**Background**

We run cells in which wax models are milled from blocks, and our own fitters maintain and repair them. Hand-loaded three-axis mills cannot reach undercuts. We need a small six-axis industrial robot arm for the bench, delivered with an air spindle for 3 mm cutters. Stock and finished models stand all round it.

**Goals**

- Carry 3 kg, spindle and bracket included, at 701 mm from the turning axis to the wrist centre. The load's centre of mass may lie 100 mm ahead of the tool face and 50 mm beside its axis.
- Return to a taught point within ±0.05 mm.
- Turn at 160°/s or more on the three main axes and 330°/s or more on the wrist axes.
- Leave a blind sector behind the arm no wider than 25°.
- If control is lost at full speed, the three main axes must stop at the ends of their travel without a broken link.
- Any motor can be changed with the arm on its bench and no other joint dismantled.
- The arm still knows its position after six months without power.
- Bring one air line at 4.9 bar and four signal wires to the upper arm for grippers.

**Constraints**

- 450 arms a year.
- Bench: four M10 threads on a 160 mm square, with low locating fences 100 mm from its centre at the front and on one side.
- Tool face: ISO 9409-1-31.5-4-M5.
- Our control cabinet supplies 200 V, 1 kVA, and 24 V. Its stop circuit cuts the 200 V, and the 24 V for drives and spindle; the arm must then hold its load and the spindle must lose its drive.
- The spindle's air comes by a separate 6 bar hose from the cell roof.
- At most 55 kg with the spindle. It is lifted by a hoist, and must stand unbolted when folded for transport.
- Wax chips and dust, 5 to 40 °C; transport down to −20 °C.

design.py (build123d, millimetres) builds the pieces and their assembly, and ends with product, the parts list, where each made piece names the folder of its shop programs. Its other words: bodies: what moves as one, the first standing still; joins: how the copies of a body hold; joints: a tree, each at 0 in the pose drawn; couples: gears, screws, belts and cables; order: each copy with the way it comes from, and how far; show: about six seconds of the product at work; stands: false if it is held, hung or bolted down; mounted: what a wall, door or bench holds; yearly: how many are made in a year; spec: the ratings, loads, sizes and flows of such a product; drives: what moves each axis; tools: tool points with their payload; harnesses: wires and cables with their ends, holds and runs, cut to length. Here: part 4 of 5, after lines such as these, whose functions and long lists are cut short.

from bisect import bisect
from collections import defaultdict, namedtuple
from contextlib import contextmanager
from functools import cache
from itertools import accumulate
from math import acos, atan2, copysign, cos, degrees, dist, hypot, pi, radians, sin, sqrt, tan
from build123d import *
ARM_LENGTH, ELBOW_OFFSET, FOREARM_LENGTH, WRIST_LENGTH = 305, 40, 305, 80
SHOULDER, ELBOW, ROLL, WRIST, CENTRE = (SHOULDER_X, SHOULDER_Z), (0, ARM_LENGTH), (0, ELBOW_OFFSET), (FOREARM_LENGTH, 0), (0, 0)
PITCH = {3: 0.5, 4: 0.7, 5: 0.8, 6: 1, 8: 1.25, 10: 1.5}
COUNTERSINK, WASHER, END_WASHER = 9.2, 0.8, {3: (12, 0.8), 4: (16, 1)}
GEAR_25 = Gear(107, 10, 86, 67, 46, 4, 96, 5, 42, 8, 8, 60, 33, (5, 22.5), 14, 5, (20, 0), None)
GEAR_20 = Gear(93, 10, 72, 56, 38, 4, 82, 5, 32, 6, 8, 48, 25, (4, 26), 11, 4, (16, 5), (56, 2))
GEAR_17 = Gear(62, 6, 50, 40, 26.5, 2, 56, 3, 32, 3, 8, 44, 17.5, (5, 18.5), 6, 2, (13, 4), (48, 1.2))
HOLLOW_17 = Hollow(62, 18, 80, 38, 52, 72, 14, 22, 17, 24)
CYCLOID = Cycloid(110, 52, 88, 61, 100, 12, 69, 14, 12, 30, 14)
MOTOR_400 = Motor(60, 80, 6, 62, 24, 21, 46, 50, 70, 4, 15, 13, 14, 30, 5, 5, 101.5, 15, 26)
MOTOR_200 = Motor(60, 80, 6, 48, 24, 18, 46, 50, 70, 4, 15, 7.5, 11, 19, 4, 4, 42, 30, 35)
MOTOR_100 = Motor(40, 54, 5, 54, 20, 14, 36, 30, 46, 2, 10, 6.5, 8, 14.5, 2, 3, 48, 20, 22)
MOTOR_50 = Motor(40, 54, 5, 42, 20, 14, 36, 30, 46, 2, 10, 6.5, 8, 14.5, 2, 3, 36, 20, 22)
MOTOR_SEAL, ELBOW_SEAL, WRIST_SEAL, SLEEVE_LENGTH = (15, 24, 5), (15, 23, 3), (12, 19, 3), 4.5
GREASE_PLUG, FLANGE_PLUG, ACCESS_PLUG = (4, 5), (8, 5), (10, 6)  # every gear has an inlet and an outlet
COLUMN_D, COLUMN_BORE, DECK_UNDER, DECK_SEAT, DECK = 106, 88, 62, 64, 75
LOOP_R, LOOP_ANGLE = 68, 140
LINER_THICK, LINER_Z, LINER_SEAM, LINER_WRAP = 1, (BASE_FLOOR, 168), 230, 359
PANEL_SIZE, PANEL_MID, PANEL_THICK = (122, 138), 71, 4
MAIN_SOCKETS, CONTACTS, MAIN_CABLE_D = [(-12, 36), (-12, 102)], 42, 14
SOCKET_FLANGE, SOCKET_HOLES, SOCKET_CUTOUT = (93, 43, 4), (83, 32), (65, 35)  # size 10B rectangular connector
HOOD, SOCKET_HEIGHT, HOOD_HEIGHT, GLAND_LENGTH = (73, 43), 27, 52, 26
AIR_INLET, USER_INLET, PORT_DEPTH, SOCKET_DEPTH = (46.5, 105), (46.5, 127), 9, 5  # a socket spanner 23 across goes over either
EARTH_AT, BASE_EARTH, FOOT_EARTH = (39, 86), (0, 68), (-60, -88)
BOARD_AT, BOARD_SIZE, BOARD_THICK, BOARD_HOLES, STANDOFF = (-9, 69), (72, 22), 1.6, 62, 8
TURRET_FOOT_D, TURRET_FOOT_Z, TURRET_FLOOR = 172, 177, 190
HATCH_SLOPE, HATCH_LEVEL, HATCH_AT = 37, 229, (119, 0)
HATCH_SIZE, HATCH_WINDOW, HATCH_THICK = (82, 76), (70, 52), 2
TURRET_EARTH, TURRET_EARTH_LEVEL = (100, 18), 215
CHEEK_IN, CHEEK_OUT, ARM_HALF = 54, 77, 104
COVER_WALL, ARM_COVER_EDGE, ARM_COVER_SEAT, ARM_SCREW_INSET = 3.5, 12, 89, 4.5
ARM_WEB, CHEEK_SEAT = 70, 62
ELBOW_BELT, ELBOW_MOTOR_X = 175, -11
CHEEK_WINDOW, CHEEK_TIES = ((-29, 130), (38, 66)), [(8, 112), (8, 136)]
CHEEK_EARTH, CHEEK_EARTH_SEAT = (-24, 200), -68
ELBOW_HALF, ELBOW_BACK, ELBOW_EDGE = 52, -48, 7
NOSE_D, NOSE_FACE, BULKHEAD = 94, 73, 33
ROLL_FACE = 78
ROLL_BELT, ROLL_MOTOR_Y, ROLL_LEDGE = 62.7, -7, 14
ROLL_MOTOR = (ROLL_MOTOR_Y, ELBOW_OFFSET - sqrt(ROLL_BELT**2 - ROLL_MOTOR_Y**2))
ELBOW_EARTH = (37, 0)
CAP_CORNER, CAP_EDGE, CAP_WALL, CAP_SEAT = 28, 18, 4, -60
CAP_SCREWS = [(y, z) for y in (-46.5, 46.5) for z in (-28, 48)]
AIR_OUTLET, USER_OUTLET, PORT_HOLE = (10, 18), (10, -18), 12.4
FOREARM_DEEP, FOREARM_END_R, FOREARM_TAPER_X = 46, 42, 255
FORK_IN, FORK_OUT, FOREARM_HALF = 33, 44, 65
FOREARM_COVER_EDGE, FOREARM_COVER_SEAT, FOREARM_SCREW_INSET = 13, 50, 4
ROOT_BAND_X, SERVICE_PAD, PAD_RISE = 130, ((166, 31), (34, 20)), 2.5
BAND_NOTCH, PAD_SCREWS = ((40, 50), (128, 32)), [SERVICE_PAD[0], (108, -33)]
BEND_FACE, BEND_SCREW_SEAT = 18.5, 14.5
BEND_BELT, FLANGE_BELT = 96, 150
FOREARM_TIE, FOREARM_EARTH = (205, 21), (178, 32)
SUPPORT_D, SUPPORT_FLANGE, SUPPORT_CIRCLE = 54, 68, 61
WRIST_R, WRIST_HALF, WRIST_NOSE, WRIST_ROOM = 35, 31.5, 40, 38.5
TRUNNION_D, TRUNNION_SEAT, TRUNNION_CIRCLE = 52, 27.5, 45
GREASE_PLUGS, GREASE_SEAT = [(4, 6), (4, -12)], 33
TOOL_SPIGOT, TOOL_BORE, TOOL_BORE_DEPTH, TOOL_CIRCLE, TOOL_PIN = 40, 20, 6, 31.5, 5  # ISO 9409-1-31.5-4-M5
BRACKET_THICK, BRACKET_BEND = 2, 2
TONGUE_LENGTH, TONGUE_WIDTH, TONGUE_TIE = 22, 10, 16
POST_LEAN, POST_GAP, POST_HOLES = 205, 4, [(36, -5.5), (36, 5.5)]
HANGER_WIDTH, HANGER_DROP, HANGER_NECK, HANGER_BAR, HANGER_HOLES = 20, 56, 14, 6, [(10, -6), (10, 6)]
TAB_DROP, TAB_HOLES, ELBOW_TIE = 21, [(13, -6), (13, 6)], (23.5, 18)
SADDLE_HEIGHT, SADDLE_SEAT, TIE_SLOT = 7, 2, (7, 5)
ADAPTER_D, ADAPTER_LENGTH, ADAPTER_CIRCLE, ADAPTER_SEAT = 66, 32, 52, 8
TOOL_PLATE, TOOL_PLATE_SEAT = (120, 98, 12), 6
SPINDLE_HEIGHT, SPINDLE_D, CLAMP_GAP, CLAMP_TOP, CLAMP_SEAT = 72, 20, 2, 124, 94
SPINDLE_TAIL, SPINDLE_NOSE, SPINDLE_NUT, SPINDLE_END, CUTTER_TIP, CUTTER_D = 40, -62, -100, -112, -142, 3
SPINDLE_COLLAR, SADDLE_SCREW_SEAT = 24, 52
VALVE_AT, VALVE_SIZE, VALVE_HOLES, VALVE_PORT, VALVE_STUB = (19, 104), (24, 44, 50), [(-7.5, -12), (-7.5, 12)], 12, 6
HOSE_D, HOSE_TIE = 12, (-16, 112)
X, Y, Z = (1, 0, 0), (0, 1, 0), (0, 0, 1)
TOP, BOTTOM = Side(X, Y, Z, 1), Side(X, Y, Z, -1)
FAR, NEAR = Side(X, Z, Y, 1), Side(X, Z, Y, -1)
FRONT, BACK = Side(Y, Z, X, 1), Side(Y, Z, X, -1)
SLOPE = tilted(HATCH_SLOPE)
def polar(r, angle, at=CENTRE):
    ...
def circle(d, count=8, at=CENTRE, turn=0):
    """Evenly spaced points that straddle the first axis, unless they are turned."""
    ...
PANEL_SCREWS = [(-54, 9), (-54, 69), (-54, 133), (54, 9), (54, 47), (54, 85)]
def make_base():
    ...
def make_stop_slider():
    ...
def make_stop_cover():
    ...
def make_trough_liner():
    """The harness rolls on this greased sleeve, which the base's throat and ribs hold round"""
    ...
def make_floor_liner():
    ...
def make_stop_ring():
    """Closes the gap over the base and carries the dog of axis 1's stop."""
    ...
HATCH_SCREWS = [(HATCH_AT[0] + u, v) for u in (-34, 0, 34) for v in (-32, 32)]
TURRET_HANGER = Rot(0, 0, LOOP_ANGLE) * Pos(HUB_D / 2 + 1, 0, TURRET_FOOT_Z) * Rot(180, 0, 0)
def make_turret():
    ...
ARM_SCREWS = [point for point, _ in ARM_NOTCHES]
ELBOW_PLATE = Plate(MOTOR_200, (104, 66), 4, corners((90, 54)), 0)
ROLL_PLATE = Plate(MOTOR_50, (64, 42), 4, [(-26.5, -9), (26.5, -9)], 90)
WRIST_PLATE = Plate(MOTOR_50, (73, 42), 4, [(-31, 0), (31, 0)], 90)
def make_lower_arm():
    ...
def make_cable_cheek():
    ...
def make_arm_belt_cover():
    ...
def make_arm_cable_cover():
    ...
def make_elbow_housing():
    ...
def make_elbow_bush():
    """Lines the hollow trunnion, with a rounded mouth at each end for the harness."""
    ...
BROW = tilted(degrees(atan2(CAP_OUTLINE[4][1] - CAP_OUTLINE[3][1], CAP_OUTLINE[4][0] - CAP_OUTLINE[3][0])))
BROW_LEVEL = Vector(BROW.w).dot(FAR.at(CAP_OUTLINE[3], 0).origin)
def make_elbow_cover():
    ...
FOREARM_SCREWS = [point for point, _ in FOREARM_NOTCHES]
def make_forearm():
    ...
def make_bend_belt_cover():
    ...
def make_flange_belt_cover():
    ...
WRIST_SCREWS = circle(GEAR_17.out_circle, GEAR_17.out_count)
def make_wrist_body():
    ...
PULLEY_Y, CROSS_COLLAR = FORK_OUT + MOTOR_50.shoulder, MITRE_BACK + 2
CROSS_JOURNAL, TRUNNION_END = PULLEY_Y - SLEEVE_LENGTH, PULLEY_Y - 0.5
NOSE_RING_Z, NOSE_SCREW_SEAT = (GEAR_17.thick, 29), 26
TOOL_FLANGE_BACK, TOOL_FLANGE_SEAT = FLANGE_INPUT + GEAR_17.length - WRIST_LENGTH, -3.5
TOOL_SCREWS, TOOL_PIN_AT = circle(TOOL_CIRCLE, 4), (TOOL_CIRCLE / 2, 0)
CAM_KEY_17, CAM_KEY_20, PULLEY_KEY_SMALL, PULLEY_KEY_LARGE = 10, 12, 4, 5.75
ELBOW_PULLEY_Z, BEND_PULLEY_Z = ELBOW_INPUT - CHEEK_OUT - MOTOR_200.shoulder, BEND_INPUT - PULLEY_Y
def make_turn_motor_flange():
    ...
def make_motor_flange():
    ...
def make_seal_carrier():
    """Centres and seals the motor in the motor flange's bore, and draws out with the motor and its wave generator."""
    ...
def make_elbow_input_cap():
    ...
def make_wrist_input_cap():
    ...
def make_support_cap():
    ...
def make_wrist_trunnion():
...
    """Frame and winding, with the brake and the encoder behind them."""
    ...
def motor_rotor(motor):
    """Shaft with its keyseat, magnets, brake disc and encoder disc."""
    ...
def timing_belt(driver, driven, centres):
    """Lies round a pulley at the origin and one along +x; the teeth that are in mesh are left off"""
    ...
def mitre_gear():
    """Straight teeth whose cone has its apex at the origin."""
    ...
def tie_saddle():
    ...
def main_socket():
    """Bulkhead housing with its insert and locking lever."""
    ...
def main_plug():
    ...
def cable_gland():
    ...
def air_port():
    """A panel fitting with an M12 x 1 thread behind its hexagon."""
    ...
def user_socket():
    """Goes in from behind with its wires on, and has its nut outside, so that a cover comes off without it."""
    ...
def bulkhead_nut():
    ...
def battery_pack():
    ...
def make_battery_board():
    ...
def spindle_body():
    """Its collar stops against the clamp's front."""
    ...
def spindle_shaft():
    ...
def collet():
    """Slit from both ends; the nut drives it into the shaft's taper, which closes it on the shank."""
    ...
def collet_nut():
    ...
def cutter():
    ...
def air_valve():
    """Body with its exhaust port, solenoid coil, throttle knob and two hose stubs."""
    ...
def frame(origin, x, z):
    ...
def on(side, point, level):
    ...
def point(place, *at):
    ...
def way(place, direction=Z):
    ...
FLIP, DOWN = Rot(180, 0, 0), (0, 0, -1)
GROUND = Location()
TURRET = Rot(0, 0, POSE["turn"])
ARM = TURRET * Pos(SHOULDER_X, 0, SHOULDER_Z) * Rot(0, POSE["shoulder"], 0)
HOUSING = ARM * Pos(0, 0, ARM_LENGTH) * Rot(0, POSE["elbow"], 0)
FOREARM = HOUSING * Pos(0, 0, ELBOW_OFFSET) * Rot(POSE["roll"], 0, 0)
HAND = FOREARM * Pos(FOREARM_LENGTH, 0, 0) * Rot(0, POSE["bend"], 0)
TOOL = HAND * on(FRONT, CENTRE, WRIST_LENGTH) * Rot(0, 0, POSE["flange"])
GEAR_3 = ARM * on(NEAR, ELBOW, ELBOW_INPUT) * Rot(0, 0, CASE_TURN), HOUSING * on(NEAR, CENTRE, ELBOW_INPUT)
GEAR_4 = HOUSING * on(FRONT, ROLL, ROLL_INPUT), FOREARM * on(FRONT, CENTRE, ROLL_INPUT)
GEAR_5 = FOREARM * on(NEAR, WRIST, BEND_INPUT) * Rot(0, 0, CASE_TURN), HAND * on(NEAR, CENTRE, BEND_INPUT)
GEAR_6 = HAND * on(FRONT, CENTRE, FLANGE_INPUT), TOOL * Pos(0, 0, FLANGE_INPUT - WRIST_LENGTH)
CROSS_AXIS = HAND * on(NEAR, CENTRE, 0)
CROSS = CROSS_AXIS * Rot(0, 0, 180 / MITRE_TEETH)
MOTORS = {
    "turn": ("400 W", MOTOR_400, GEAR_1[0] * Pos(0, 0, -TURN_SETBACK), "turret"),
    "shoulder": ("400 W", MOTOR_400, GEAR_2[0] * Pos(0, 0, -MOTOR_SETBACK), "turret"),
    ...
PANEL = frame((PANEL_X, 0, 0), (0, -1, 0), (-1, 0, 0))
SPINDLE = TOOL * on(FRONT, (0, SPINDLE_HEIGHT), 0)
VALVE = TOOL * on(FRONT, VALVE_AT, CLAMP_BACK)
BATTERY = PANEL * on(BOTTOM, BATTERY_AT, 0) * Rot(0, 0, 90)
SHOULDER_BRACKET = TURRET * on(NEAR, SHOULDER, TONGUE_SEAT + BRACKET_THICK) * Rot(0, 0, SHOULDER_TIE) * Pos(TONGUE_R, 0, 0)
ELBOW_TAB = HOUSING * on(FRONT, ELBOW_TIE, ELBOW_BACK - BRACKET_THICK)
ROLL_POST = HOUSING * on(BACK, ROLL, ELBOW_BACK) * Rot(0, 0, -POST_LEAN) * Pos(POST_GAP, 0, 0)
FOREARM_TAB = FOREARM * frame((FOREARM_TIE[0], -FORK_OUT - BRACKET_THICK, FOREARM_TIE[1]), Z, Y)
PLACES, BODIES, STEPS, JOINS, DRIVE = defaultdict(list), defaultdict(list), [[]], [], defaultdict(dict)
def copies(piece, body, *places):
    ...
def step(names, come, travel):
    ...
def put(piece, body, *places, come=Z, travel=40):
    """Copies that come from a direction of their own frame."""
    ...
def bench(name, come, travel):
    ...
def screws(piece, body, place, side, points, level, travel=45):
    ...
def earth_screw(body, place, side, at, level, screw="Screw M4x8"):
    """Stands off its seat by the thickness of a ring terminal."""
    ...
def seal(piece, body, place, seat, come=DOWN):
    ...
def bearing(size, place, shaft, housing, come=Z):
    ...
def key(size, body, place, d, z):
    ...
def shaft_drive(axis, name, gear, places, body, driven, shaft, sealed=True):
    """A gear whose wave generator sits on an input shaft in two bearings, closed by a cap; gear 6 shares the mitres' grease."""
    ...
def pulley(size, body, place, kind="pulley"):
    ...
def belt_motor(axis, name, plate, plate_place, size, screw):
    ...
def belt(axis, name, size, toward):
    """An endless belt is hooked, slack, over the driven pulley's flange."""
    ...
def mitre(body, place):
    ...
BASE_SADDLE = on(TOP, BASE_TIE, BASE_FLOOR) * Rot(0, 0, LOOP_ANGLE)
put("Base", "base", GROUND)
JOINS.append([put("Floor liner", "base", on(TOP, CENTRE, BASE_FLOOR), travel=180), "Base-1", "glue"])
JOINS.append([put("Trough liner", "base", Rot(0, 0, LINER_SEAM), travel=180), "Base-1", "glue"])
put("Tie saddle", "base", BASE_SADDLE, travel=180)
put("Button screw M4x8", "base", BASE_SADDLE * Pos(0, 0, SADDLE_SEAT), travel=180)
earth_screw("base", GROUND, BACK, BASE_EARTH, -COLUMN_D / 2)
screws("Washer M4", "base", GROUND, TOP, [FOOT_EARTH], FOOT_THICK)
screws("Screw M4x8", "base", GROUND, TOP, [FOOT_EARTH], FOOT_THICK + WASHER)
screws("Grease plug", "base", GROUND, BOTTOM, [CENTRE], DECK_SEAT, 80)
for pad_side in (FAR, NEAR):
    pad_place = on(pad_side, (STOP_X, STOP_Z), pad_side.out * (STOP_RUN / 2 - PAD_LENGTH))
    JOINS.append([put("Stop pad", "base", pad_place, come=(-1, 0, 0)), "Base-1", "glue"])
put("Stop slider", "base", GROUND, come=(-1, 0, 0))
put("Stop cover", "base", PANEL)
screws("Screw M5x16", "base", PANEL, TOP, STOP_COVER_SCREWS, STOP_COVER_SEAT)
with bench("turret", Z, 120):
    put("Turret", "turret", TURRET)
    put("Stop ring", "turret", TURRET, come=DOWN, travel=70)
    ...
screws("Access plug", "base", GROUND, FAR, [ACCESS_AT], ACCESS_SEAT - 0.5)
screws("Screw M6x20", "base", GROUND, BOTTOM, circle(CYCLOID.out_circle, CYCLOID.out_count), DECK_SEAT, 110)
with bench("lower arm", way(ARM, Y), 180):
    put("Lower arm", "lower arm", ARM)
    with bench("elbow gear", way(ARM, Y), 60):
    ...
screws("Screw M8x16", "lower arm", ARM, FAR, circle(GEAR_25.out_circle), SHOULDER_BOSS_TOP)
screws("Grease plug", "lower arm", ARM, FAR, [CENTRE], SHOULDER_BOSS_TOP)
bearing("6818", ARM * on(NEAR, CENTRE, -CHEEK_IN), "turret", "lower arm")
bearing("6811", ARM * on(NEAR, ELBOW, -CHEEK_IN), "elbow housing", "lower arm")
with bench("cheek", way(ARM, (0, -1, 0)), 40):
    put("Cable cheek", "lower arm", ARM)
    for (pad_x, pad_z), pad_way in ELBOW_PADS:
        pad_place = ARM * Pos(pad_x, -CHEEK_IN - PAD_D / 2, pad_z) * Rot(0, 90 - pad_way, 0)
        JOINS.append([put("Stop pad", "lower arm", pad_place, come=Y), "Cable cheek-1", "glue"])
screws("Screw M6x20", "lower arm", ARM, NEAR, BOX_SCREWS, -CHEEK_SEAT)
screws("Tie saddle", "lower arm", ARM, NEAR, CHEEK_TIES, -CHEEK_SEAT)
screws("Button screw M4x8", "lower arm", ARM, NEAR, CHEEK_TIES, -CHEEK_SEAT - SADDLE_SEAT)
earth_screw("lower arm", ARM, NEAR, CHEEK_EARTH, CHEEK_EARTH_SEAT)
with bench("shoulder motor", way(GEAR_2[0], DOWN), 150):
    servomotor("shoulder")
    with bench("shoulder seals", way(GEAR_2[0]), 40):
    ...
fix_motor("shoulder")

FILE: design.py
# Forearm with the wrist, drives 5 and 6 and gear 4; the wrist is screwed to gear 5 before the mitres go in
with bench("forearm", way(FOREARM, X), 90):
    put("Forearm", "forearm", FOREARM)
    screws("Button screw M4x8", "forearm", FOREARM, TOP, PAD_SCREWS, FOREARM_DEEP + PAD_RISE)
    put("Wrist body", "wrist", HAND, come=way(HAND.inverse() * FOREARM, X), travel=100)
    with bench("bend gear", way(FOREARM, Y), 50):
        shaft_drive("bend", "Gear 5", GEAR_17, GEAR_5, "forearm", "wrist", "Bend shaft")
        key(2, "bend input", GEAR_5[0], SMALL_PULLEY.bore, BEND_PULLEY_Z - PULLEY_KEY_SMALL)
        DRIVE["bend"]["driven"] = pulley(SMALL_PULLEY, "bend input", GEAR_5[0] * Pos(0, 0, BEND_PULLEY_Z) * FLIP)
    screws("Screw M3x14", "forearm", GEAR_5[0], BOTTOM, circle(GEAR_17.case_circle), -3)
    screws("Screw M3x10", "wrist", HAND, NEAR, WRIST_SCREWS, BEND_SCREW_SEAT, 80)
    with bench("flange gear", way(HAND, X), 60):
        shaft_drive("flange", "Gear 6", GEAR_17, GEAR_6, "wrist", "tool", "Flange shaft", sealed=False)
        mitre("flange input", HAND * on(FRONT, CENTRE, 0))
        # The pin is pressed in with the flange on an anvil, so that gear 6's bearing takes none of the force
        with bench("tool flange", way(TOOL), 40):
            put("Tool flange", "tool", TOOL)
            JOINS.append([screws("Dowel 5x14", "tool", TOOL, TOP, [TOOL_PIN_AT], -DOWEL_DEPTH), "Tool flange-1", "press"])
        screws("Screw M3x14", "tool", TOOL, TOP, WRIST_SCREWS, TOOL_FLANGE_SEAT)
        screws("Flange plug", "tool", TOOL, TOP, [CENTRE], -TOOL_BORE_DEPTH)
    put("Nose ring", "wrist", GEAR_6[0])
    screws("Screw M3x35", "wrist", GEAR_6[0], TOP, circle(GEAR_17.case_circle), NOSE_SCREW_SEAT)
    screws("Button screw M4x8", "wrist", HAND, TOP, GREASE_PLUGS, GREASE_SEAT)
    with bench("trunnion", way(CROSS), 60):
        put("Wrist trunnion", "wrist", CROSS_AXIS)
        bearing("6800", CROSS * Pos(0, 0, CROSS_COLLAR), "cross shaft", "wrist", DOWN)
        bearing("6800", CROSS * Pos(0, 0, CROSS_JOURNAL - 5), "cross shaft", "wrist")
        put("Cross shaft", "cross shaft", CROSS, come=DOWN, travel=60)
        mitre("cross shaft", CROSS)
        put("Wrist seal sleeve", "cross shaft", CROSS * Pos(0, 0, CROSS_JOURNAL))
        seal("Wrist seal", "wrist", CROSS * Pos(0, 0, TRUNNION_END) * FLIP, "Wrist trunnion-1")
        key(2, "cross shaft", CROSS, SMALL_PULLEY.bore, PULLEY_Y + PULLEY_KEY_SMALL)
    screws("Screw M3x10", "wrist", CROSS_AXIS, TOP, circle(TRUNNION_CIRCLE, 4), WRIST_HALF)
    bearing("6805", CROSS * Pos(0, 0, 37), "wrist", "forearm")
    put("Support cap", "forearm", FOREARM * on(NEAR, WRIST, 0))
    screws("Screw M3x8", "forearm", FOREARM, NEAR, circle(SUPPORT_CIRCLE, 4, WRIST), -42)
    DRIVE["flange"]["driven"] = pulley(SMALL_PULLEY, "cross shaft", CROSS * Pos(0, 0, PULLEY_Y))
    for axis_name, belt_name in (("bend", "Bend belt"), ("flange", "Flange belt")):
        belt_motor(axis_name, "Wrist motor plate", WRIST_PLATE, MOTORS[axis_name][2], SMALL_PULLEY, "Screw M4x10")
        belt(axis_name, belt_name, SMALL_PULLEY, HAND)
    put("Harness tab", "forearm", FOREARM_TAB, come=DOWN)
    screws("Screw M3x8", "forearm", FOREARM_TAB, BOTTOM, TAB_HOLES, 0)
    earth_screw("forearm", FOREARM, FAR, FOREARM_EARTH, FORK_OUT)
    put("Guide tube", "forearm", FOREARM * on(FRONT, CENTRE, 0), come=DOWN)
    step(copies("Gear 4 case", "elbow housing", GEAR_4[0]) + copies("Gear 4 output", "forearm", GEAR_4[1]) + copies("Gear 4 wave generator",
        "roll input", GEAR_4[0]), way(GEAR_4[0], DOWN), 90)
    screws("Screw M3x20", "forearm", FOREARM, BACK, circle(HOLLOW_17.out_circle, 12), ROLL_FACE - HOLLOW_17.grip, 90)
    screws("Grease plug", "elbow housing", GEAR_4[0], BOTTOM, HOLLOW_PORTS, 0)
    ROLL_WHEEL = GEAR_4[0] * frame((0, 0, ROLL_PULLEY_Z), Y, DOWN)
    DRIVE["roll"]["driven"] = put("Roll pulley", "roll input", ROLL_WHEEL)
    for flat_side in (FRONT, FAR):
        screws("Set screw M3x5", "roll input", ROLL_WHEEL, flat_side, [(0, ROLL_SET_Z)], ROLL_FLAT + 5)
screws("Screw M3x12", "elbow housing", HOUSING, BACK, circle(HOLLOW_17.case_circle, at=ROLL), BULKHEAD, 110)

# Motor 4's pulley slides into the belt that hangs ready; then the harness is laid, and motor 3 is plugged before it slides in
belt("roll", "Roll belt", SMALL_PULLEY, GEAR_4[0])
belt_motor("roll", "Roll motor plate", ROLL_PLATE, HOUSING * frame((ROLL_LEDGE, *ROLL_MOTOR), (0, -1, 0), (-1, 0, 0)), SMALL_PULLEY, "Screw M4x10")
put("Harness tab", "elbow housing", ELBOW_TAB, come=DOWN, travel=60)
screws("Screw M3x8", "elbow housing", ELBOW_TAB, BOTTOM, TAB_HOLES, 0)
put("Harness post", "elbow housing", ROLL_POST)
ANCHORED = screws("Screw M4x8", "elbow housing", ROLL_POST, TOP, POST_HOLES, BRACKET_THICK)
earth_screw("elbow housing", HOUSING, BACK, ELBOW_EARTH, ELBOW_BACK)
belt_motor("elbow", "Elbow motor plate", ELBOW_PLATE, MOTORS["elbow"][2], LARGE_PULLEY, "Screw M4x12")
belt("elbow", "Elbow belt", LARGE_PULLEY, GEAR_3[0])

# Connector panel with the encoders' battery
with bench("panel", way(PANEL), 50):
    put("Connector panel", "base", PANEL)
    screws("Standoff", "base", PANEL, BOTTOM, BOARD_POSTS, PANEL_THICK)
    screws("Main socket", "base", PANEL, TOP, MAIN_SOCKETS, PANEL_THICK)
    screws("Washer M4", "base", PANEL, TOP, SOCKET_SCREWS, PANEL_THICK + SOCKET_FLANGE[2])
    screws("Screw M4x8", "base", PANEL, TOP, SOCKET_SCREWS, PANEL_THICK + SOCKET_FLANGE[2] + WASHER)
    screws("Air port", "base", PANEL, TOP, [AIR_INLET], PANEL_THICK)
    screws("Port nut", "base", PANEL, BOTTOM, [AIR_INLET], 0)
    put("User socket", "base", PANEL * on(TOP, USER_INLET, 0), come=DOWN)
    screws("Port nut", "base", PANEL, TOP, [USER_INLET], PANEL_THICK)
    screws("Battery board", "base", PANEL, BOTTOM, [BOARD_AT], PANEL_THICK - STANDOFF)
    screws("Screw M3x6", "base", PANEL, BOTTOM, BOARD_POSTS, PANEL_THICK - STANDOFF - BOARD_THICK)
    put("Battery pack", "base", BATTERY)
    screws("Screw M3x6", "base", PANEL, BOTTOM, BATTERY_SCREWS, -3)
    earth_screw("base", PANEL, BOTTOM, EARTH_AT, 0, "Screw M4x6")
JOINS += [[f"Standoff-{k}", "Connector panel-1", "press"] for k in (1, 2)]
screws("Screw M4x10", "base", PANEL, TOP, PANEL_SCREWS, PANEL_THICK)

# Covers
put("Turret hatch", "turret", TURRET * on(SLOPE, CENTRE, HATCH_LEVEL))
screws("Button screw M4x8", "turret", TURRET, SLOPE, HATCH_SCREWS, HATCH_LEVEL + HATCH_THICK)
put("Arm belt cover", "lower arm", ARM, come=Y)
with bench("cable cover", way(ARM, (0, -1, 0)), 40):
    put("Arm cable cover", "lower arm", ARM)
    JOINS.append([put("Cover liner", "lower arm", ARM * on(NEAR, CENTRE, COVER_WALL + LINER_THICK - ARM_HALF), come=DOWN), "Arm cable cover-1", "glue"])
for cover_side, forearm_cover in ((FAR, "Bend belt cover"), (NEAR, "Flange belt cover")):
    screws("Screw M4x20", "lower arm", ARM, cover_side, ARM_SCREWS, cover_side.out * ARM_COVER_SEAT)
    put(forearm_cover, "forearm", FOREARM, come=(0, cover_side.out, 0))
    screws("Screw M3x12", "forearm", FOREARM, cover_side, FOREARM_SCREWS, cover_side.out * FOREARM_COVER_SEAT)
with bench("elbow cover", way(HOUSING, (-1, 0, 0)), 60):
    put("Elbow cover", "elbow housing", HOUSING)
    screws("Air port", "elbow housing", HOUSING, BROW, [AIR_OUTLET], BROW_LEVEL)
    screws("Port nut", "elbow housing", HOUSING, BROW._replace(out=-1), [AIR_OUTLET], BROW_LEVEL - CAP_WALL)
    put("User socket", "elbow housing", HOUSING * on(BROW, USER_OUTLET, BROW_LEVEL - CAP_WALL), come=DOWN)
    screws("Port nut", "elbow housing", HOUSING, BROW, [USER_OUTLET], BROW_LEVEL)
screws("Screw M4x20", "elbow housing", HOUSING, BACK, CAP_SCREWS, CAP_SEAT, 70)

# Plugs of the cables to the controller
HOOD_FACE = PANEL_THICK + SOCKET_HEIGHT
screws("Main plug", "base", PANEL, TOP, MAIN_SOCKETS, HOOD_FACE)
screws("Cable gland", "base", PANEL, TOP, MAIN_SOCKETS, HOOD_FACE + HOOD_HEIGHT)

# Spindle: four screws draw the cap onto it across the clamp's gap
with bench("adapter", way(TOOL), 40):
    put("Tool adapter", "tool", TOOL)
    screws("Dowel 5x14", "tool", TOOL, TOP, PLATE_DOWELS, ADAPTER_LENGTH - DOWEL_DEPTH)
screws("Screw M5x16", "tool", TOOL, TOP, TOOL_SCREWS, ADAPTER_SEAT)
put("Tool plate", "tool", TOOL)
screws("Screw M5x16", "tool", TOOL, TOP, PLATE_SCREWS, ADAPTER_LENGTH + TOOL_PLATE_SEAT)
with bench("saddle", way(TOOL), 40):
    put("Clamp saddle", "tool", TOOL)
    screws("Dowel 5x14", "tool", TOOL, BOTTOM, SADDLE_DOWELS, PLATE_TOP + DOWEL_DEPTH)
JOINS += [[f"Dowel 5x14-{k}", seat, "press"] for seat, pins in (("Tool adapter-1", (2, 3)), ("Clamp saddle-1", (4, 5))) for k in pins]
screws("Screw M5x16", "tool", TOOL, TOP, SADDLE_SCREWS, SADDLE_SCREW_SEAT)
step(copies("Spindle body", "tool", SPINDLE) + copies("Spindle shaft", "spindle", SPINDLE), way(TOOL), 40)
put("Clamp cap", "tool", TOOL)
screws("Screw M6x60", "tool", TOOL, TOP, CLAMP_SCREWS, CLAMP_SEAT, 100)
for collet_part in ("Collet", "Collet nut", "Cutter"):
    put(collet_part, "spindle", SPINDLE, come=DOWN)
JOINS.append(["Cutter-1", "Collet-1", "clamp"])
put("Air valve", "tool", VALVE)
screws("Screw M4x60", "tool", TOOL, FRONT, VALVE_SCREWS, CLAMP_BACK + VALVE_SIZE[2], 80)
screws("Tie saddle", "tool", TOOL, FRONT, [HOSE_TIE], CLAMP_BACK)
screws("Button screw M4x8", "tool", TOOL, FRONT, [HOSE_TIE], CLAMP_BACK + SADDLE_SEAT)


if __name__ == "__main__":

    def placed(name, piece):
        return [place * piece for place in PLACES[name]]

    assembly = Compound(children=[
        *placed("Base", make_base()),  # Base
        *placed("Stop slider", make_stop_slider()),  # Stop slider
        *placed("Stop cover", make_stop_cover()),  # Stop cover
        *placed("Turret", make_turret()),  # Turret
        *placed("Stop ring", make_stop_ring()),  # Stop ring
        *placed("Harness hanger", make_harness_hanger()),  # Harness hanger
        *placed("Turn motor flange", make_turn_motor_flange()),  # Turn motor flange
        *placed("Motor flange", make_motor_flange()),  # Motor flange
        *placed("Seal carrier", make_seal_carrier()),  # Seal carrier
        *placed("Cam retainer", make_cam_retainer()),  # Cam retainer
        *placed("Lower arm", make_lower_arm()),  # Lower arm
        *placed("Elbow shaft", make_elbow_shaft()),  # Elbow shaft
        *placed("Elbow input cap", make_elbow_input_cap()),  # Elbow input cap
        *placed("Elbow housing", make_elbow_housing()),  # Elbow housing
        *placed("Cable cheek", make_cable_cheek()),  # Cable cheek
        *placed("Harness bracket", make_harness_bracket()),  # Harness bracket
        *placed("Forearm", make_forearm()),  # Forearm
        *placed("Wrist body", make_wrist_body()),  # Wrist body
        *placed("Flange shaft", make_flange_shaft()),  # Flange shaft
        *placed("Wrist input cap", make_wrist_input_cap()),  # Wrist input cap
        *placed("Tool flange", make_tool_flange()),  # Tool flange
        *placed("Nose ring", make_nose_ring()),  # Nose ring
        *placed("Bend shaft", make_bend_shaft()),  # Bend shaft
        *placed("Wrist trunnion", make_wrist_trunnion()),  # Wrist trunnion
        *placed("Cross shaft", make_cross_shaft()),  # Cross shaft
        *placed("Support cap", make_support_cap()),  # Support cap
        *placed("Wrist motor plate", make_wrist_motor_plate()),  # Wrist motor plate
        *placed("Guide tube", make_guide_tube()),  # Guide tube
        *placed("Roll motor plate", make_roll_motor_plate()),  # Roll motor plate
        *placed("Harness post", make_harness_post()),  # Harness post
        *placed("Elbow motor plate", make_elbow_motor_plate()),  # Elbow motor plate
        *placed("Connector panel", make_connector_panel()),  # Connector panel
        *placed("Battery board", make_battery_board()),  # Battery board
        *placed("Turret hatch", make_turret_hatch()),  # Turret hatch
        *placed("Arm belt cover", make_arm_belt_cover()),  # Arm belt cover
        *placed("Bend belt cover", make_bend_belt_cover()),  # Bend belt cover
        *placed("Arm cable cover", make_arm_cable_cover()),  # Arm cable cover
        *placed("Flange belt cover", make_flange_belt_cover()),  # Flange belt cover
        *placed("Elbow cover", make_elbow_cover()),  # Elbow cover
        *placed("Tool adapter", make_tool_adapter()),  # Tool adapter
        *placed("Tool plate", make_tool_plate()),  # Tool plate
        *placed("Clamp saddle", make_clamp_saddle()),  # Clamp saddle
        *placed("Clamp cap", make_clamp_cap()),  # Clamp cap
        *placed("Harness tab", make_harness_tab()),  # Harness tab
        *placed("Trough liner", make_trough_liner()),  # Trough liner
        *placed("Floor liner", make_floor_liner()),  # Floor liner
        *placed("Cover liner", make_cover_liner()),  # Cover liner
        *placed("Elbow bush", make_elbow_bush()),  # Elbow bush
        *placed("Access plug", set_screw(*ACCESS_PLUG)),  # Access plug
        *placed("Air port", air_port()),  # Air port
        *placed("Air valve", air_valve()),  # Air valve
        *placed("Battery pack", battery_pack()),  # Battery pack
        *placed("Bearing 6800 inner ring", bearing_ring("6800", True)),  # Bearing 6800 inner ring
        *placed("Bearing 6800 outer ring", bearing_ring("6800", False)),  # Bearing 6800 outer ring
        *placed("Bearing 6805 inner ring", bearing_ring("6805", True)),  # Bearing 6805 inner ring
        *placed("Bearing 6805 outer ring", bearing_ring("6805", False)),  # Bearing 6805 outer ring
        *placed("Bearing 6811 inner ring", bearing_ring("6811", True)),  # Bearing 6811 inner ring
        *placed("Bearing 6811 outer ring", bearing_ring("6811", False)),  # Bearing 6811 outer ring
        *placed("Bearing 6818 inner ring", bearing_ring("6818", True)),  # Bearing 6818 inner ring
        *placed("Bearing 6818 outer ring", bearing_ring("6818", False)),  # Bearing 6818 outer ring
        *placed("Bearing 688 inner ring", bearing_ring("688", True)),  # Bearing 688 inner ring
        *placed("Bearing 688 outer ring", bearing_ring("688", False)),  # Bearing 688 outer ring
        *placed("Bearing 6902 inner ring", bearing_ring("6902", True)),  # Bearing 6902 inner ring
        *placed("Bearing 6902 outer ring", bearing_ring("6902", False)),  # Bearing 6902 outer ring
        *placed("Bearing 695 inner ring", bearing_ring("695", True)),  # Bearing 695 inner ring
        *placed("Bearing 695 outer ring", bearing_ring("695", False)),  # Bearing 695 outer ring
        *placed("Bend belt", timing_belt(SMALL_PULLEY, SMALL_PULLEY, BEND_BELT)),  # Bend belt
        *placed("Buffer", buffer()),  # Buffer
        *placed("Cable gland", cable_gland()),  # Cable gland
        *placed("Collet nut", collet_nut()),  # Collet nut
        *placed("Collet", collet()),  # Collet
        *placed("Cutter", cutter()),  # Cutter
        *placed("Dowel 5x14", dowel(5, 14)),  # Dowel 5x14
        *placed("Elbow belt", timing_belt(LARGE_PULLEY, LARGE_PULLEY, ELBOW_BELT)),  # Elbow belt
        *placed("Elbow motor pulley", toothed_pulley(LARGE_PULLEY, False)),  # Elbow motor pulley
        *placed("Elbow pulley", toothed_pulley(LARGE_PULLEY, True)),  # Elbow pulley
        *placed("Elbow seal sleeve", seal_sleeve(LARGE_PULLEY.bore, ELBOW_SEAL)),  # Elbow seal sleeve
        *placed("Elbow seal", shaft_seal(ELBOW_SEAL)),  # Elbow seal
        *placed("End washer M3", end_washer(3)),  # End washer M3
        *placed("End washer M4", end_washer(4)),  # End washer M4
        *placed("Flange belt", timing_belt(SMALL_PULLEY, SMALL_PULLEY, FLANGE_BELT)),  # Flange belt
        *placed("Flange plug", set_screw(*FLANGE_PLUG)),  # Flange plug
        *placed("Gear 1 case", cycloid_case()),  # Gear 1 case
        *placed("Gear 1 eccentric", cycloid_input()),  # Gear 1 eccentric
        *placed("Gear 1 output", cycloid_output()),  # Gear 1 output
        *placed("Gear 2 case", gear_case(GEAR_25)),  # Gear 2 case
        *placed("Gear 2 output", gear_output(GEAR_25)),  # Gear 2 output
        *placed("Gear 2 wave generator", gear_cam(GEAR_25)),  # Gear 2 wave generator
        *placed("Gear 3 case", gear_case(GEAR_20)),  # Gear 3 case
        *placed("Gear 3 output", gear_output(GEAR_20)),  # Gear 3 output
        *placed("Gear 3 wave generator", gear_cam(GEAR_20)),  # Gear 3 wave generator
        *placed("Gear 4 case", hollow_case()),  # Gear 4 case
        *placed("Gear 4 output", hollow_output()),  # Gear 4 output
        *placed("Gear 4 wave generator", hollow_cam()),  # Gear 4 wave generator
        *placed("Gear 5 case", gear_case(GEAR_17)),  # Gear 5 case
        *placed("Gear 5 output", gear_output(GEAR_17)),  # Gear 5 output
        *placed("Gear 5 wave generator", gear_cam(GEAR_17)),  # Gear 5 wave generator
        *placed("Gear 6 case", gear_case(GEAR_17)),  # Gear 6 case

        *placed("Gear 6 output", gear_output(GEAR_17)),  # Gear 6 output
        *placed("Gear 6 wave generator", gear_cam(GEAR_17)),  # Gear 6 wave generator
        *placed("Grease nipple", grease_nipple()),  # Grease nipple
        *placed("Grease plug", set_screw(*GREASE_PLUG)),  # Grease plug
        *placed("Key 2x2", parallel_key(2)),  # Key 2x2
        *placed("Key 4x4", parallel_key(4)),  # Key 4x4
        *placed("Key 5x5", parallel_key(5)),  # Key 5x5
        *placed("Main plug", main_plug()),  # Main plug
        *placed("Main socket", main_socket()),  # Main socket
        *placed("Mitre gear", mitre_gear()),  # Mitre gear
        *placed("Motor 100 W rotor", motor_rotor(MOTOR_100)),  # Motor 100 W rotor
        *placed("Motor 100 W stator", motor_stator(MOTOR_100)),  # Motor 100 W stator
        *placed("Motor 200 W rotor", motor_rotor(MOTOR_200)),  # Motor 200 W rotor
        *placed("Motor 200 W stator", motor_stator(MOTOR_200)),  # Motor 200 W stator
        *placed("Motor 400 W rotor", motor_rotor(MOTOR_400)),  # Motor 400 W rotor
        *placed("Motor 400 W stator", motor_stator(MOTOR_400)),  # Motor 400 W stator
        *placed("Motor 50 W rotor", motor_rotor(MOTOR_50)),  # Motor 50 W rotor
        *placed("Motor 50 W stator", motor_stator(MOTOR_50)),  # Motor 50 W stator
        *placed("Motor seal", shaft_seal(MOTOR_SEAL)),  # Motor seal
        *placed("O-ring", o_ring()),  # O-ring
        *placed("Port nut", bulkhead_nut()),  # Port nut
        *placed("Roll belt", timing_belt(SMALL_PULLEY, ROLL_PULLEY, ROLL_BELT)),  # Roll belt
        *placed("Roll pulley", toothed_pulley(ROLL_PULLEY, True)),  # Roll pulley
        *placed("Spindle body", spindle_body()),  # Spindle body
        *placed("Spindle shaft", spindle_shaft()),  # Spindle shaft
        *placed("Standoff", tube(4.2, 3, 0, STANDOFF)),  # Standoff
        *placed("Stop pad", stop_pad()),  # Stop pad
        *placed("Tie saddle", tie_saddle()),  # Tie saddle
        *placed("User socket", user_socket()),  # User socket
        *placed("Washer M4", tube(9, 4.3, 0, WASHER)),  # Washer M4
        *placed("Wrist motor pulley", toothed_pulley(SMALL_PULLEY, False)),  # Wrist motor pulley
        *placed("Wrist pulley", toothed_pulley(SMALL_PULLEY, True)),  # Wrist pulley
        *placed("Wrist seal sleeve", seal_sleeve(SMALL_PULLEY.bore, WRIST_SEAL)),  # Wrist seal sleeve
        *placed("Wrist seal", shaft_seal(WRIST_SEAL)),  # Wrist seal
        *placed("Button screw M3x6", button_screw(3, 6)),  # Button screw M3x6
        *placed("Button screw M4x8", button_screw(4, 8)),  # Button screw M4x8
        *placed("Countersunk screw M4x12", sunk_screw(4, 12)),  # Countersunk screw M4x12
        *placed("Screw M3x10", cap_screw(3, 10)),  # Screw M3x10
        *placed("Screw M3x12", cap_screw(3, 12)),  # Screw M3x12
        *placed("Screw M3x14", cap_screw(3, 14)),  # Screw M3x14
        *placed("Screw M3x20", cap_screw(3, 20)),  # Screw M3x20
        *placed("Screw M3x35", cap_screw(3, 35)),  # Screw M3x35
        *placed("Screw M3x6", cap_screw(3, 6)),  # Screw M3x6
        *placed("Screw M3x8", cap_screw(3, 8)),  # Screw M3x8
        *placed("Screw M4x10", cap_screw(4, 10)),  # Screw M4x10
        *placed("Screw M4x12", cap_screw(4, 12)),  # Screw M4x12
        *placed("Screw M4x20", cap_screw(4, 20)),  # Screw M4x20
        *placed("Screw M4x6", cap_screw(4, 6)),  # Screw M4x6
        *placed("Screw M4x60", cap_screw(4, 60)),  # Screw M4x60
        *placed("Screw M4x8", cap_screw(4, 8)),  # Screw M4x8
        *placed("Screw M5x12", cap_screw(5, 12)),  # Screw M5x12
        *placed("Screw M5x16", cap_screw(5, 16)),  # Screw M5x16
        *placed("Screw M5x25", cap_screw(5, 25)),  # Screw M5x25
        *placed("Screw M5x70", cap_screw(5, 70)),  # Screw M5x70
        *placed("Screw M6x16", cap_screw(6, 16)),  # Screw M6x16
        *placed("Screw M6x20", cap_screw(6, 20)),  # Screw M6x20
        *placed("Screw M6x60", cap_screw(6, 60)),  # Screw M6x60
        *placed("Screw M8x16", cap_screw(8, 16)),  # Screw M8x16
        *placed("Set screw M3x5", set_screw(3, 5)),  # Set screw M3x5
    ])


# ================================================================ wiring
# Supply rails, from the controller's cabinet, which is left out:
#   200 V three-phase from one servo amplifier for each axis: 2.8 A (8.5 peak) on axes 1 and 2, 2.1 A (6.5) on axis 3,
#     0.9 A (2.9) on axis 4, 0.6 A (2) on axes 5 and 6
#   24 V from one brake output for each axis, 0.3 A; 5 V from each amplifier's encoder input, 0.15 A; 24 V for the user's wires, 3 A
#   24 V, 0.1 A from the spindle output, through the valve's cable along the supply hose, to the solenoid of the air valve
#   3.6 V, 0.2 mA from the battery pack, through the battery board, to the encoders' turn counters
# Motor and brake n: amplifier and brake output n, power cable, lower main socket, arm harness, the motor's power socket.
# Encoder n: serial input of amplifier n, encoder cable, upper main socket, arm harness (screened pairs), the motor's signal socket.
# Axes 5 and 6 go on through two plug pairs behind the elbow cover and the wrist harness. Every link has its own earth wire.
# The cabinet's stop buttons open the amplifiers' contactors, the brake supply and the spindle output:
# all six brakes close, and the air valve springs shut and vents the spindle.
MOTOR_WIRES = {"400 W": ("AWG20", "AWG24", 2.8), "200 W": ("AWG22", "AWG24", 2.1), "100 W": ("AWG26", "AWG26", 0.9), "50 W": ("AWG26", "AWG26", 0.6)}
# U, V, W, earth and the brake; an empty pair of cavities parts 200 V from 24 V
MOTOR_PINS, WRIST_PINS, WRIST_EARTH_PIN = (1, 5, 2, 6, 4, 8), {5: (1, 9, 2, 10, 7, 15), 6: (3, 11, 4, 12, 8, 16)}, 5
BOND = "AWG20 PTFE flex 600 V green-yellow"
PAIR = {"kind": "2xAWG28 screened twisted pair, PTFE 600 V robot cable", "d": 1.9}  # its cores are crimped doubled in the main socket
USER_WIRES = ["brown", "white", "blue", "black"]


def harness_end(copy, by, place, at=(0, 0, 0), out=Z, row=X, **words):
    return {"on": copy, "by": by, "at": point(place, *at), "out": way(place, out), "row": way(place, row), **words}


def tie(copy, place, at, along):
    return {"tie": copy, "at": point(place, *at), "along": way(place, along)}


def lead(place, *points):
    return [point(place, *p) for p in points]


def trough(place, *stations):
    return lead(place, *[(*polar(LOOP_R, angle), z) for angle, z in stations])


def earth_ring(copy, place, side, at, level, out):
    """Paint is scraped off under the ring"""
    return {**harness_end(copy, "ring M4", place * on(side, at, level), row=Z), "out": way(place, out)}


def covered(run, ties):
    """A loose PTFE sleeve keeps the wires off the sheet brackets to which they are tied, and lets them slide as they twist."""
    return {"via": run, "cover": "grey sleeve"} if {run[0], run[-1]} & set(ties) and not run[-1].endswith(("earth", "air out")) else run


def motor_ends(n, **words):
    axis, (_, motor, place, _) = list(MOTORS.items())[n - 1]
    return {f"{name} {n}": harness_end(DRIVE[axis]["motor"][0], plug, place, mouth, X, Y, keyed="axis number on a sleeve, and the branch's length",
        **words) for name, (plug, mouth) in zip(("motor", "encoder"), socket_mouths(motor))}


def wrist_plugs(out, other):
    return {name: {"by": plug, "body": "elbow housing", "at": point(HOUSING, x, -6, z), "out": way(HOUSING, out), "row": way(HOUSING, X),
        "mates": f"{other}.{name}"} for name, plug, x, z in (("wrist power", "Micro-Fit 2x8", -71, 5), ("wrist signal", "DF11 2x8", -71, 18))}


def motor_wires(n, start, start_pins, end, end_pins):
    phase, brake, amps = MOTOR_WIRES[list(MOTORS.values())[n - 1][0]]
    cores = [(f"U{n}", phase, "red", amps), (f"V{n}", phase, "white", amps), (f"W{n}", phase, "blue", amps), ("PE", phase, "green-yellow", 0),
        (f"BRAKE{n}+", brake, "yellow", 0.3), (f"BRAKE{n}-", brake, "black", 0.3)]
    return [[net, f"{start}.{a}", f"{end}.{b}", f"{gauge} PTFE flex 600 V {colour}", load]
        for (net, gauge, colour, load), a, b in zip(cores, start_pins, end_pins)]


def encoder_pairs(n, signal, battery, end):
    """Each end is a plug and its first pin. The battery pair's screen is joined to the others at the encoder"""
    pairs = [(signal, 0, 0, [("+5V", "red", 0.15), ("0V", "black", 0.15), ("SCREEN", "grey", 0)]),
        (signal, 3, 3, [(f"DATA{n}+", "blue", 0.02), (f"DATA{n}-", "white", 0.02), ("SCREEN", "grey", 0)]),
        (battery, 0, 6, [("VBAT", "orange", 0.01), ("GND", "brown", 0.01)])]
    return [{**PAIR, "from": start, "to": end[0],
        "cores": [[net, str(pin + a + k), str(end[1] + b + k), colour, amps] for k, (net, colour, amps) in enumerate(cores)]}
        for (start, pin), a, b, cores in pairs]


def arm_harness():
    """Rolls in the lined base, swings over the end of motor 2, and twists over 300 mm at axis 3 as loose, greased wires"""
    ends = {
        "power": harness_end("Connector panel-1", f"heavy-duty {CONTACTS}", PANEL, (*MAIN_SOCKETS[0], 0), DOWN, drawn="Main socket-1", amps=10,
            keyed="coding pins"),
        "signal": harness_end("Connector panel-1", f"heavy-duty {CONTACTS}", PANEL, (*MAIN_SOCKETS[1], 0), DOWN, drawn="Main socket-2", amps=10,
            keyed="coding pins"),
        "battery": {"board": "Battery board-1", "ref": "J3"},
        "earth": earth_ring("Connector panel-1", PANEL, BOTTOM, EARTH_AT, 0, (-1, 0, 0)),
        "base earth": earth_ring("Base-1", GROUND, BACK, BASE_EARTH, -COLUMN_D / 2, (0, -1, 0)),
        "turret earth": earth_ring("Turret-1", TURRET, SLOPE, TURRET_EARTH, TURRET_EARTH_LEVEL, (0, -1, 0)),
        "arm earth": earth_ring("Cable cheek-1", ARM, NEAR, CHEEK_EARTH, CHEEK_EARTH_SEAT, X),
        "elbow earth": earth_ring("Elbow housing-1", HOUSING, BACK, ELBOW_EARTH, ELBOW_BACK, DOWN),
        "user in": harness_end("User socket-1", "solder", PANEL, (*USER_INLET, -SOCKET_DEPTH), DOWN, pitch=2),
        "air in": harness_end("Air port-1", "fitting", PANEL, (*AIR_INLET, PANEL_THICK - PORT_DEPTH), DOWN),
        "user out": harness_end("User socket-2", "solder", HOUSING * on(BROW, USER_OUTLET, BROW_LEVEL - CAP_WALL - SOCKET_DEPTH), out=DOWN, pitch=2),
        "air out": harness_end("Air port-2", "fitting", HOUSING * on(BROW, AIR_OUTLET, BROW_LEVEL - PORT_DEPTH), out=DOWN),
        **wrist_plugs(Y, "Wrist"),
    }
    wires = [["PE", f"power.{CONTACTS - k}", f"{ring}.1", "AWG16 600 V green-yellow"] for k, ring in enumerate(("earth", "base earth"))]
    wires += [["PE", f"power.{CONTACTS - k}", to, BOND]
        for k, to in enumerate(("turret earth.1", "arm earth.1", "elbow earth.1", f"wrist power.{WRIST_EARTH_PIN}"), 2)]
    wires += [[f"USER{k}", f"user in.{k}", f"user out.{k}", f"AWG22 PTFE flex 600 V {colour}", 3] for k, colour in enumerate(USER_WIRES, 1)]
    cables = [{"kind": "PU air hose", "d": 4, "from": "air in", "to": "air out"}]
    for n in range(1, 7):
        first, beyond = 6 * n - 5, n in WRIST_PINS
        ends |= {} if beyond else motor_ends(n)
        wires += motor_wires(n, "power", range(first, first + 6), *(("wrist power", WRIST_PINS[n]) if beyond else (f"motor {n}", MOTOR_PINS)))
        cables += encoder_pairs(n, ("signal", first), ("battery", 2 * n - 1), ("wrist signal", 8 * (n - 5) + 1) if beyond else (f"encoder {n}", 1))
    holds = {
        "base": tie("Tie saddle-1", BASE_SADDLE, (0, 0, SADDLE_HEIGHT + 8), Y),
        "turret": tie("Harness hanger-1", TURRET * TURRET_HANGER, (BRACKET_THICK + 7.5, 0, HANGER_DROP - HANGER_BAR / 2), Y),
        "floor": {"at": point(TURRET, *polar(LOOP_R - 2, 190), TURRET_FOOT_Z), "along": way(TURRET, (0, -0.3, 1))},
        "neck": {"at": point(TURRET, 10, -34, 246), "along": way(TURRET, (1, 0, 0.7))},
        "shoulder": tie("Harness bracket-1", SHOULDER_BRACKET, (-6.2, 0, TONGUE_TIE), Z),
        "arm low": tie("Tie saddle-2", ARM * on(NEAR, CHEEK_TIES[0], -CHEEK_SEAT), (0, 0, SADDLE_HEIGHT + 6.5), Y),
        "arm high": tie("Tie saddle-3", ARM * on(NEAR, CHEEK_TIES[1], -CHEEK_SEAT), (0, 0, SADDLE_HEIGHT + 6.5), Y),
        "elbow": tie("Harness tab-2", ELBOW_TAB, (-5.6, 0, TAB_DROP - HANGER_BAR / 2), Z),
    }
    runs = [
        # From the panel to the base's floor
        ["power", 105, "base"],
        ["power", 95, [-78, 0, 62], [-88, -12, 84], "earth"],
        ["power", 105, [-72, -24, 46], "base earth"],
        ["signal", 130, [-76, 10, 70], [-72, 20, 35], "base"],
        ["battery", 100, [-72, 20, 35], "base"],
        ["user in", 170, [-86, -38, 108], [-76, -8, 70], [-74, 20, 38], "base"],
        ["air in", 158, [-72, -32, 88], [-72, -4, 60], [-72, 22, 36], "base"],
        # Axis 1 and the turret
        ["base", 500, *trough(GROUND, (100, 21), (50, 20), (0, 24), (-40, 73), (0, 121), (50, 124), (95, 124)), "turret"],
        ["turret", 84, *trough(TURRET, (172, 136)), "floor"],
        ["floor", 100, "encoder 1"],
        ["floor", 88, "motor 1"],
        ["floor", 75, "turret earth"],
        ["floor", 120, *lead(TURRET, (-50, -27, 213), (-22, -34, 228)), "neck"],
        ["neck", 152, *lead(TURRET, (60, -26, 266), (92, -48, 283), (104, -68, 281), (118, -74, 284)), "motor 2"],
        ["neck", 148, *lead(TURRET, (60, -26, 266), (84, -48, 283), (92, -68, 278), (106, -74, 276)), "encoder 2"],
        ["neck", 98, *lead(TURRET, (42, -24, 268)), "shoulder"],
        # Axis 2 and the lower arm; this length is tied without slack, with the arm 45 degrees forward
        ["shoulder", 170, *lead(TURRET, (68, -84, 297)), *lead(ARM, (-10, -92, 25), (2, -86, 75)), "arm low"],
        ["arm low", 24, "arm high"],
        ["arm high", 80, *lead(ARM, (6, -72, 180)), "arm earth"],
        ["arm low", 190, *lead(ARM, (-10, -72, 140), (-25, -45, 125), (-12, -15, 90), (-10, 15, 82)), "motor 3"],
        ["arm low", 190, *lead(ARM, (-10, -72, 140), (-25, -45, 125), (-12, -15, 90), (-10, 15, 82)), "encoder 3"],
        # Axis 3 and the elbow housing
        ["arm high", 300, *lead(ARM, (4, -87, 220), (0, -90, 275)), *lead(HOUSING, (0, -58, 0), (-2, -20, 8), (-10, 8, 15)), "elbow"],
        ["elbow", 70, *lead(HOUSING, (-55, 12, 24), (-44, 0, 26)), "motor 4"],
        ["elbow", 75, *lead(HOUSING, (-55, 10, 22), (-44, -8, 22)), "encoder 4"],
        ["elbow", 120, *lead(HOUSING, (-55, 20, 36), (-42, 10, 56), (-42, -12, 54)), "user out"],
        ["elbow", 205, *lead(HOUSING, (-66, 28, 8), (-55, 24, -16), (-22, 20, -4), (-14, 18, 24), (-40, 18, 38)), "air out"],
        ["elbow", 85, *lead(HOUSING, (-58, 22, 0), (-56, 28, -24)), "elbow earth"],
        ["elbow", 110, *lead(HOUSING, (-56, 30, 20), (-68, 36, 19)), "wrist signal"],
        ["elbow", 90, *lead(HOUSING, (-56, 30, 14), (-68, 40, 8)), "wrist power"],
    ]
    runs = [{"via": run, "cover": "braid"} if {run[0], run[-1]} <= holds.keys() - {"elbow"} else covered(run, ["elbow"]) for run in runs]
    return {"name": "Arm", "after": ANCHORED, "ends": ends, "holds": holds, "runs": runs, "wires": wires, "cables": cables}


def wrist_harness():
    """Loose, greased wires that twist over 288 mm of axis 4; the motors' plug housings go on after the guide tube"""
    ends = {**wrist_plugs((0, -1, 0), "Arm"), "earth": earth_ring("Forearm-1", FOREARM, FAR, FOREARM_EARTH, FORK_OUT, DOWN)}
    wires, cables = [["PE", f"wrist power.{WRIST_EARTH_PIN}", "earth.1", BOND]], []
    for n, pins in WRIST_PINS.items():
        first = 8 * (n - 5) + 1
        ends |= motor_ends(n, fitted_in_place=True)
        wires += motor_wires(n, "wrist power", pins, f"motor {n}", MOTOR_PINS)
        cables += encoder_pairs(n, ("wrist signal", first), ("wrist signal", first + 6), (f"encoder {n}", 1))
    holds = {
        "post": tie("Harness post-1", ROLL_POST, (-POST_GAP, 0, TONGUE_TIE), Z),
        "forearm": tie("Harness tab-1", FOREARM_TAB, (BRACKET_THICK + POST_GAP, 0, TAB_DROP - HANGER_BAR / 2), Y),
    }
    runs = [
        ["wrist power", 90, *lead(HOUSING, (-73, -38, 18), (-78, -20, 34)), "post"],
        ["wrist signal", 140, *lead(HOUSING, (-64, -36, 28), (-66, -24, 44), (-79, -12, 36)), "post"],
        ["post", 288, *lead(HOUSING, (-10, 0, ELBOW_OFFSET), (50, 0, ELBOW_OFFSET)), *lead(FOREARM, (95, 0, 0), (150, 0, 29)), "forearm"],
        ["forearm", 130, *lead(FOREARM, (222, 14, 28), (205, 28, 28), (182, 30, 14)), "earth"],
        ["forearm", 172, *lead(FOREARM, (237, 0, 0), (215, -4, -33), (180, -6, -35)), "motor 6"],
        ["forearm", 172, *lead(FOREARM, (237, 0, 0), (215, -4, -33), (180, -6, -35)), "encoder 6"],
        ["forearm", 120, *lead(FOREARM, (237, -15, 0), (222, -12, -32)), "motor 5"],
        ["forearm", 185, *lead(FOREARM, (237, -24, 0), (215, -22, -33), (185, -14, -36), (182, 8, -37)), "encoder 5"],
    ]
    runs = [covered(run, holds) for run in runs]
    return {"name": "Wrist", "after": ANCHORED, "ends": ends, "holds": holds, "runs": runs, "wires": wires, "cables": cables}


def single_cable(name, ends, way_between, cable, **holds):
    return {"name": name, "ends": dict(zip("ab", ends)), "holds": holds, "runs": [["a", *way_between, "b"]],
        "cables": [{**cable, "from": "a", "to": "b"}]}


def main_cable(name, k, floor, way_between, amps):
    """Bought ready-made, wired pin to pin, and some metres long; cut off at the floor"""
    hood = harness_end(f"Main socket-{k}", f"heavy-duty {CONTACTS}", PANEL, (*MAIN_SOCKETS[k - 1], HOOD_FACE + HOOD_HEIGHT - 10),
        drawn=f"Main plug-{k}", amps=10, keyed="coding pins", fitted_in_place=True)
    gland = {"by": f"Cable gland-{k}", "at": point(PANEL, *MAIN_SOCKETS[k - 1], HOOD_FACE + HOOD_HEIGHT + GLAND_LENGTH - 6), "along": way(PANEL)}
    return single_cable(name, [hood, {"by": "open", **floor}], [30, "gland", *way_between],
        {"kind": "black screened robot cable", "d": MAIN_CABLE_D, "amps": amps}, gland=gland)


def battery_lead():
    pack = harness_end("Battery pack-1", "lead", BATTERY, (-10, 8.5, 12), Y, pitch=2)
    wires = [["CELL1", "pack.1", "plug.1", "AWG26 red", 0.01], ["GND", "pack.2", "plug.2", "AWG26 black", 0.01]]
    ends = {"pack": pack, "plug": {"board": "Battery board-1", "ref": "J1"}}
    return {"name": "Battery lead", "after": "Battery pack-1", "ends": ends, "runs": [["pack", 50, "plug"]], "wires": wires}


def valve_port(side):
    return harness_end("Air valve-1", "fitting", VALVE, (0, side * (VALVE_SIZE[1] / 2 + VALVE_STUB), VALVE_PORT), (0, side, 0))


def supply_hose():
    """Leaves the valve in a wide loop, is tied to the clamp, and goes on to the cell's roof with the solenoid's cable."""
    roof = {"by": "open", "body": "tool", "at": point(TOOL, 490, -20, 227), "out": way(TOOL, (-0.9, 0, 0.4))}
    saddle = tie("Tie saddle-4", TOOL * on(FRONT, HOSE_TIE, CLAMP_BACK), (0, 0, SADDLE_HEIGHT + HOSE_D / 2), Y)
    loop = lead(TOOL, (38, 45, 250), (55, 90, 380), (85, 50, 455), (100, -10, 400), (65, -20, 260))
    rise = lead(TOOL, (60, -18, 62), (157, -20, 50), (268, -20, 153), (381, -20, 237))
    hose = {"kind": "black rubber air hose", "d": HOSE_D}
    supply = single_cable("Supply hose", [valve_port(1), roof], [780, *loop, "saddle", 600, *rise], hose, saddle=saddle)
    outlet = (1 - VALVE_SIZE[0] / 2, -VALVE_SIZE[1] / 2 - 8, VALVE_SIZE[2] - 6)
    supply["ends"]["coil"] = harness_end("Air valve-1", "lead", VALVE, outlet, (-1, 0, 0), Y)
    supply["runs"].append(["coil", 125, *lead(TOOL, (58, -16, 95), (52, -20, 135), (36, -18, 135)), "saddle"])
    supply["cables"].append({"kind": "black 2x0.25 robot cable", "d": 3, "from": "coil", "to": "b", "amps": 0.1})
    return supply


def spindle_hose():
    tail = harness_end("Spindle body-1", "fitting", SPINDLE, (0, 0, SPINDLE_TAIL))
    loop = lead(TOOL, (42, 32, 53), (72, 34, 56), (76, 8, 70))
    return single_cable("Spindle hose", [valve_port(-1), tail], [140, *loop], {"kind": "black PU air hose", "d": 5})


HARNESSES = [
    arm_harness(),
    wrist_harness(),
    battery_lead(),
    main_cable("Power cable", 1, {"at": [-370, 42, 8], "out": [0.8, -0.6, 0]}, [180], 2.8),
    main_cable("Encoder cable", 2, {"at": [-335, -58, 8], "out": [0, 1, 0]}, [215, [-285, 10, 66]], 0.15),
    supply_hose(),
    spindle_hose(),
]


# ================================================================ product
GREY, CASTING, BAR = "#818487 paint", "aluminium A356", "aluminium 6061-T6"
# The links bear the gears' screws and the stops: the foundry solution treats, quenches and ages them before they are machined.
HEAT_TREATED = ["Turret", "Lower arm", "Cable cheek", "Elbow housing", "Forearm", "Wrist body"]
MADE = [
    ("cast iron", GREY, ["Base"]),
    (CASTING, GREY, ["Turret", "Lower arm", "Cable cheek", "Arm belt cover", "Arm cable cover", "Elbow housing", "Elbow cover", "Forearm",
        "Bend belt cover", "Flange belt cover", "Wrist body"]),
    ("ductile iron", "#d8431c paint", ["Stop ring"]),
    (BAR, "aluminium", ["Turn motor flange", "Motor flange", "Seal carrier", "Elbow input cap", "Wrist input cap", "Support cap", "Wrist trunnion",
        "Nose ring", "Tool adapter", "Tool plate", "Clamp saddle", "Clamp cap"]),
    ("alloy steel 42CrMo4", "blackened steel", ["Stop slider"]),
    ("steel C45", "blackened steel", ["Tool flange", "Elbow shaft", "Bend shaft", "Flange shaft", "Cross shaft"]),
    ("acetal (POM)", "white plastic", ["Guide tube", "Elbow bush"]),
    ("PET", "white plastic", ["Trough liner", "Floor liner", "Cover liner"]),
    ("steel C45", GREY, ["Stop cover"]),
    ("mild steel S235", GREY, ["Turret hatch", "Connector panel"]),
    ("mild steel S235", "zinc steel", ["Cam retainer", "Elbow motor plate", "Roll motor plate", "Wrist motor plate"]),
    ("mild steel S235", "zinc steel", ["Harness hanger", "Harness bracket", "Harness post", "Harness tab"]),
    ("FR4", "green plastic", ["Battery board"]),
]

# Gear, its kind and ratio, rated and peak N m, degrees a second, grams of case, output and input.
# Each torque is the lesser of the gear's rating and what the motor gives through it: 1.27, 0.64, 0.32 or 0.16 N m, three times that
# at peak, at 70% for the gear and 97% for a belt or the mitres. The motors then turn at 4200 to 5000 rpm
# Gear 4's large seals drag: of the 0.49 N m at its input 0.27 are lost, and 0.17 give its rated torque.
GEARING = {
    "turn": ("Gear 1", CYCLOID, 119, 105, 244, 210, (1300, 2250, 210)),
    "shoulder": ("Gear 2", GEAR_25, 160, 87, 229, 180, (1000, 350, 150)),
    "elbow": ("Gear 3", GEAR_20, 120, 51, 113, 225, (590, 300, 90)),
    "roll": ("Gear 4", HOLLOW_17, 50, 8.6, 26, 375, (200, 400, 110)),
    "bend": ("Gear 5", GEAR_17, 80, 8.6, 26, 375, (190, 140, 45)),
    "flange": ("Gear 6", GEAR_17, 50, 5.2, 15.5, 500, (190, 140, 45)),
}
UNITS = {
    CYCLOID: "cycloidal bearing reducer size 110, 122 N m, 740 N m of tilt",
    GEAR_25: "strain wave reducer size 25 with crossed roller bearing",
    GEAR_20: "strain wave reducer size 20 with crossed roller bearing",
    HOLLOW_17: "hollow-shaft strain wave reducer size 17 with crossed roller bearing",
    GEAR_17: "short-cup strain wave reducer size 17 with crossed roller bearing",  # rated and peak: 15 and 29 N m at 80:1, 11 and 23 at 50:1
}


def tapped(d, points, top, depth, side=TOP, male=False, pitch=None):
    return [{"male": male, "d": d, "pitch": pitch or PITCH[d], "from": point(on(side, p, top)), "to": point(on(side, p, top), 0, 0, -depth)}
        for p in points]


def bought(name, finish, grams, material="steel", threads=()):
    return {"bought": name, "finish": finish, "material": material, "grams": grams, **({"threads": list(threads)} if threads else {})}


def gear_input(gear):
    return "eccentric" if gear is CYCLOID else "wave generator"


def gear_pieces(name, gear, ratio, grams):
    case, output = (), ()
    if gear is HOLLOW_17:
        case = tapped(3, circle(gear.case_circle), 0, 7, BOTTOM) + tapped(GREASE_PLUG[0], HOLLOW_PORTS, 0, 7, BOTTOM)
    else:
        screw, depth = (6, gear.out_depth) if gear is CYCLOID else (gear.out_screw, output_depth(gear))
        output = tapped(screw, circle(gear.out_circle, gear.out_count), gear.length, depth)
    return {f"{name} {part}": bought(f"{UNITS[gear]}, lip-sealed, {ratio}:1", "steel", g, threads=t)
        for part, g, t in zip(("case", "output", gear_input(gear)), grams, (case, output, ()))}


def pulley_piece(size, kind, grams, threads=()):
    return bought(f"timing pulley HTD {size.teeth}-{size.tooth.pitch}M-{size.tooth.width}, bore {size.bore} H7, {kind}", "aluminium", grams,
        "aluminium", threads)


def motor_pieces(size, motor, grams):
    unit = f"AC servomotor 200 V {size} with 24 V brake, 17-bit absolute encoder and a keyed shaft end made to order"
    return {
        f"Motor {size} stator": bought(unit, "black paint", grams[0]),
        f"Motor {size} rotor": bought(unit, "steel", grams[1], threads=tapped(motor.end_screw, [CENTRE], motor.end, 2 * motor.end_screw)),
    }


CONNECTOR_SET = "heavy-duty connector set 10B: bulkhead socket with locking levers and top-entry hood, 42 crimp contacts, 250 V 10 A"
AIR_SPINDLE = "air motor pencil spindle 20 mm, 6 bar, 90 W, with ER8 nose"
STANDARDS = {"Screw": "ISO4762", "Button screw": "ISO7380", "Countersunk screw": "ISO10642", "Set screw": "ISO4026", "Washer": "ISO7089",
    "Dowel": "ISO2338"}
PIECES = {name: {"folder": name.lower().replace(" ", "_"), "material": material, "finish": finish} for material, finish, names in MADE
    for name in names}
PIECES |= {name: {"bought": f"{STANDARDS[kind]} {name.split()[-1]}", "finish": "blackened steel"}
    for name in PLACES if (kind := name.rpartition(" ")[0]) in STANDARDS}
PIECES |= {f"Bearing {size} {ring} ring": {"bought": f"BEARING {size}"} for size in ("695", "688", "6800", "6902", "6805")
    for ring in ("inner", "outer")}
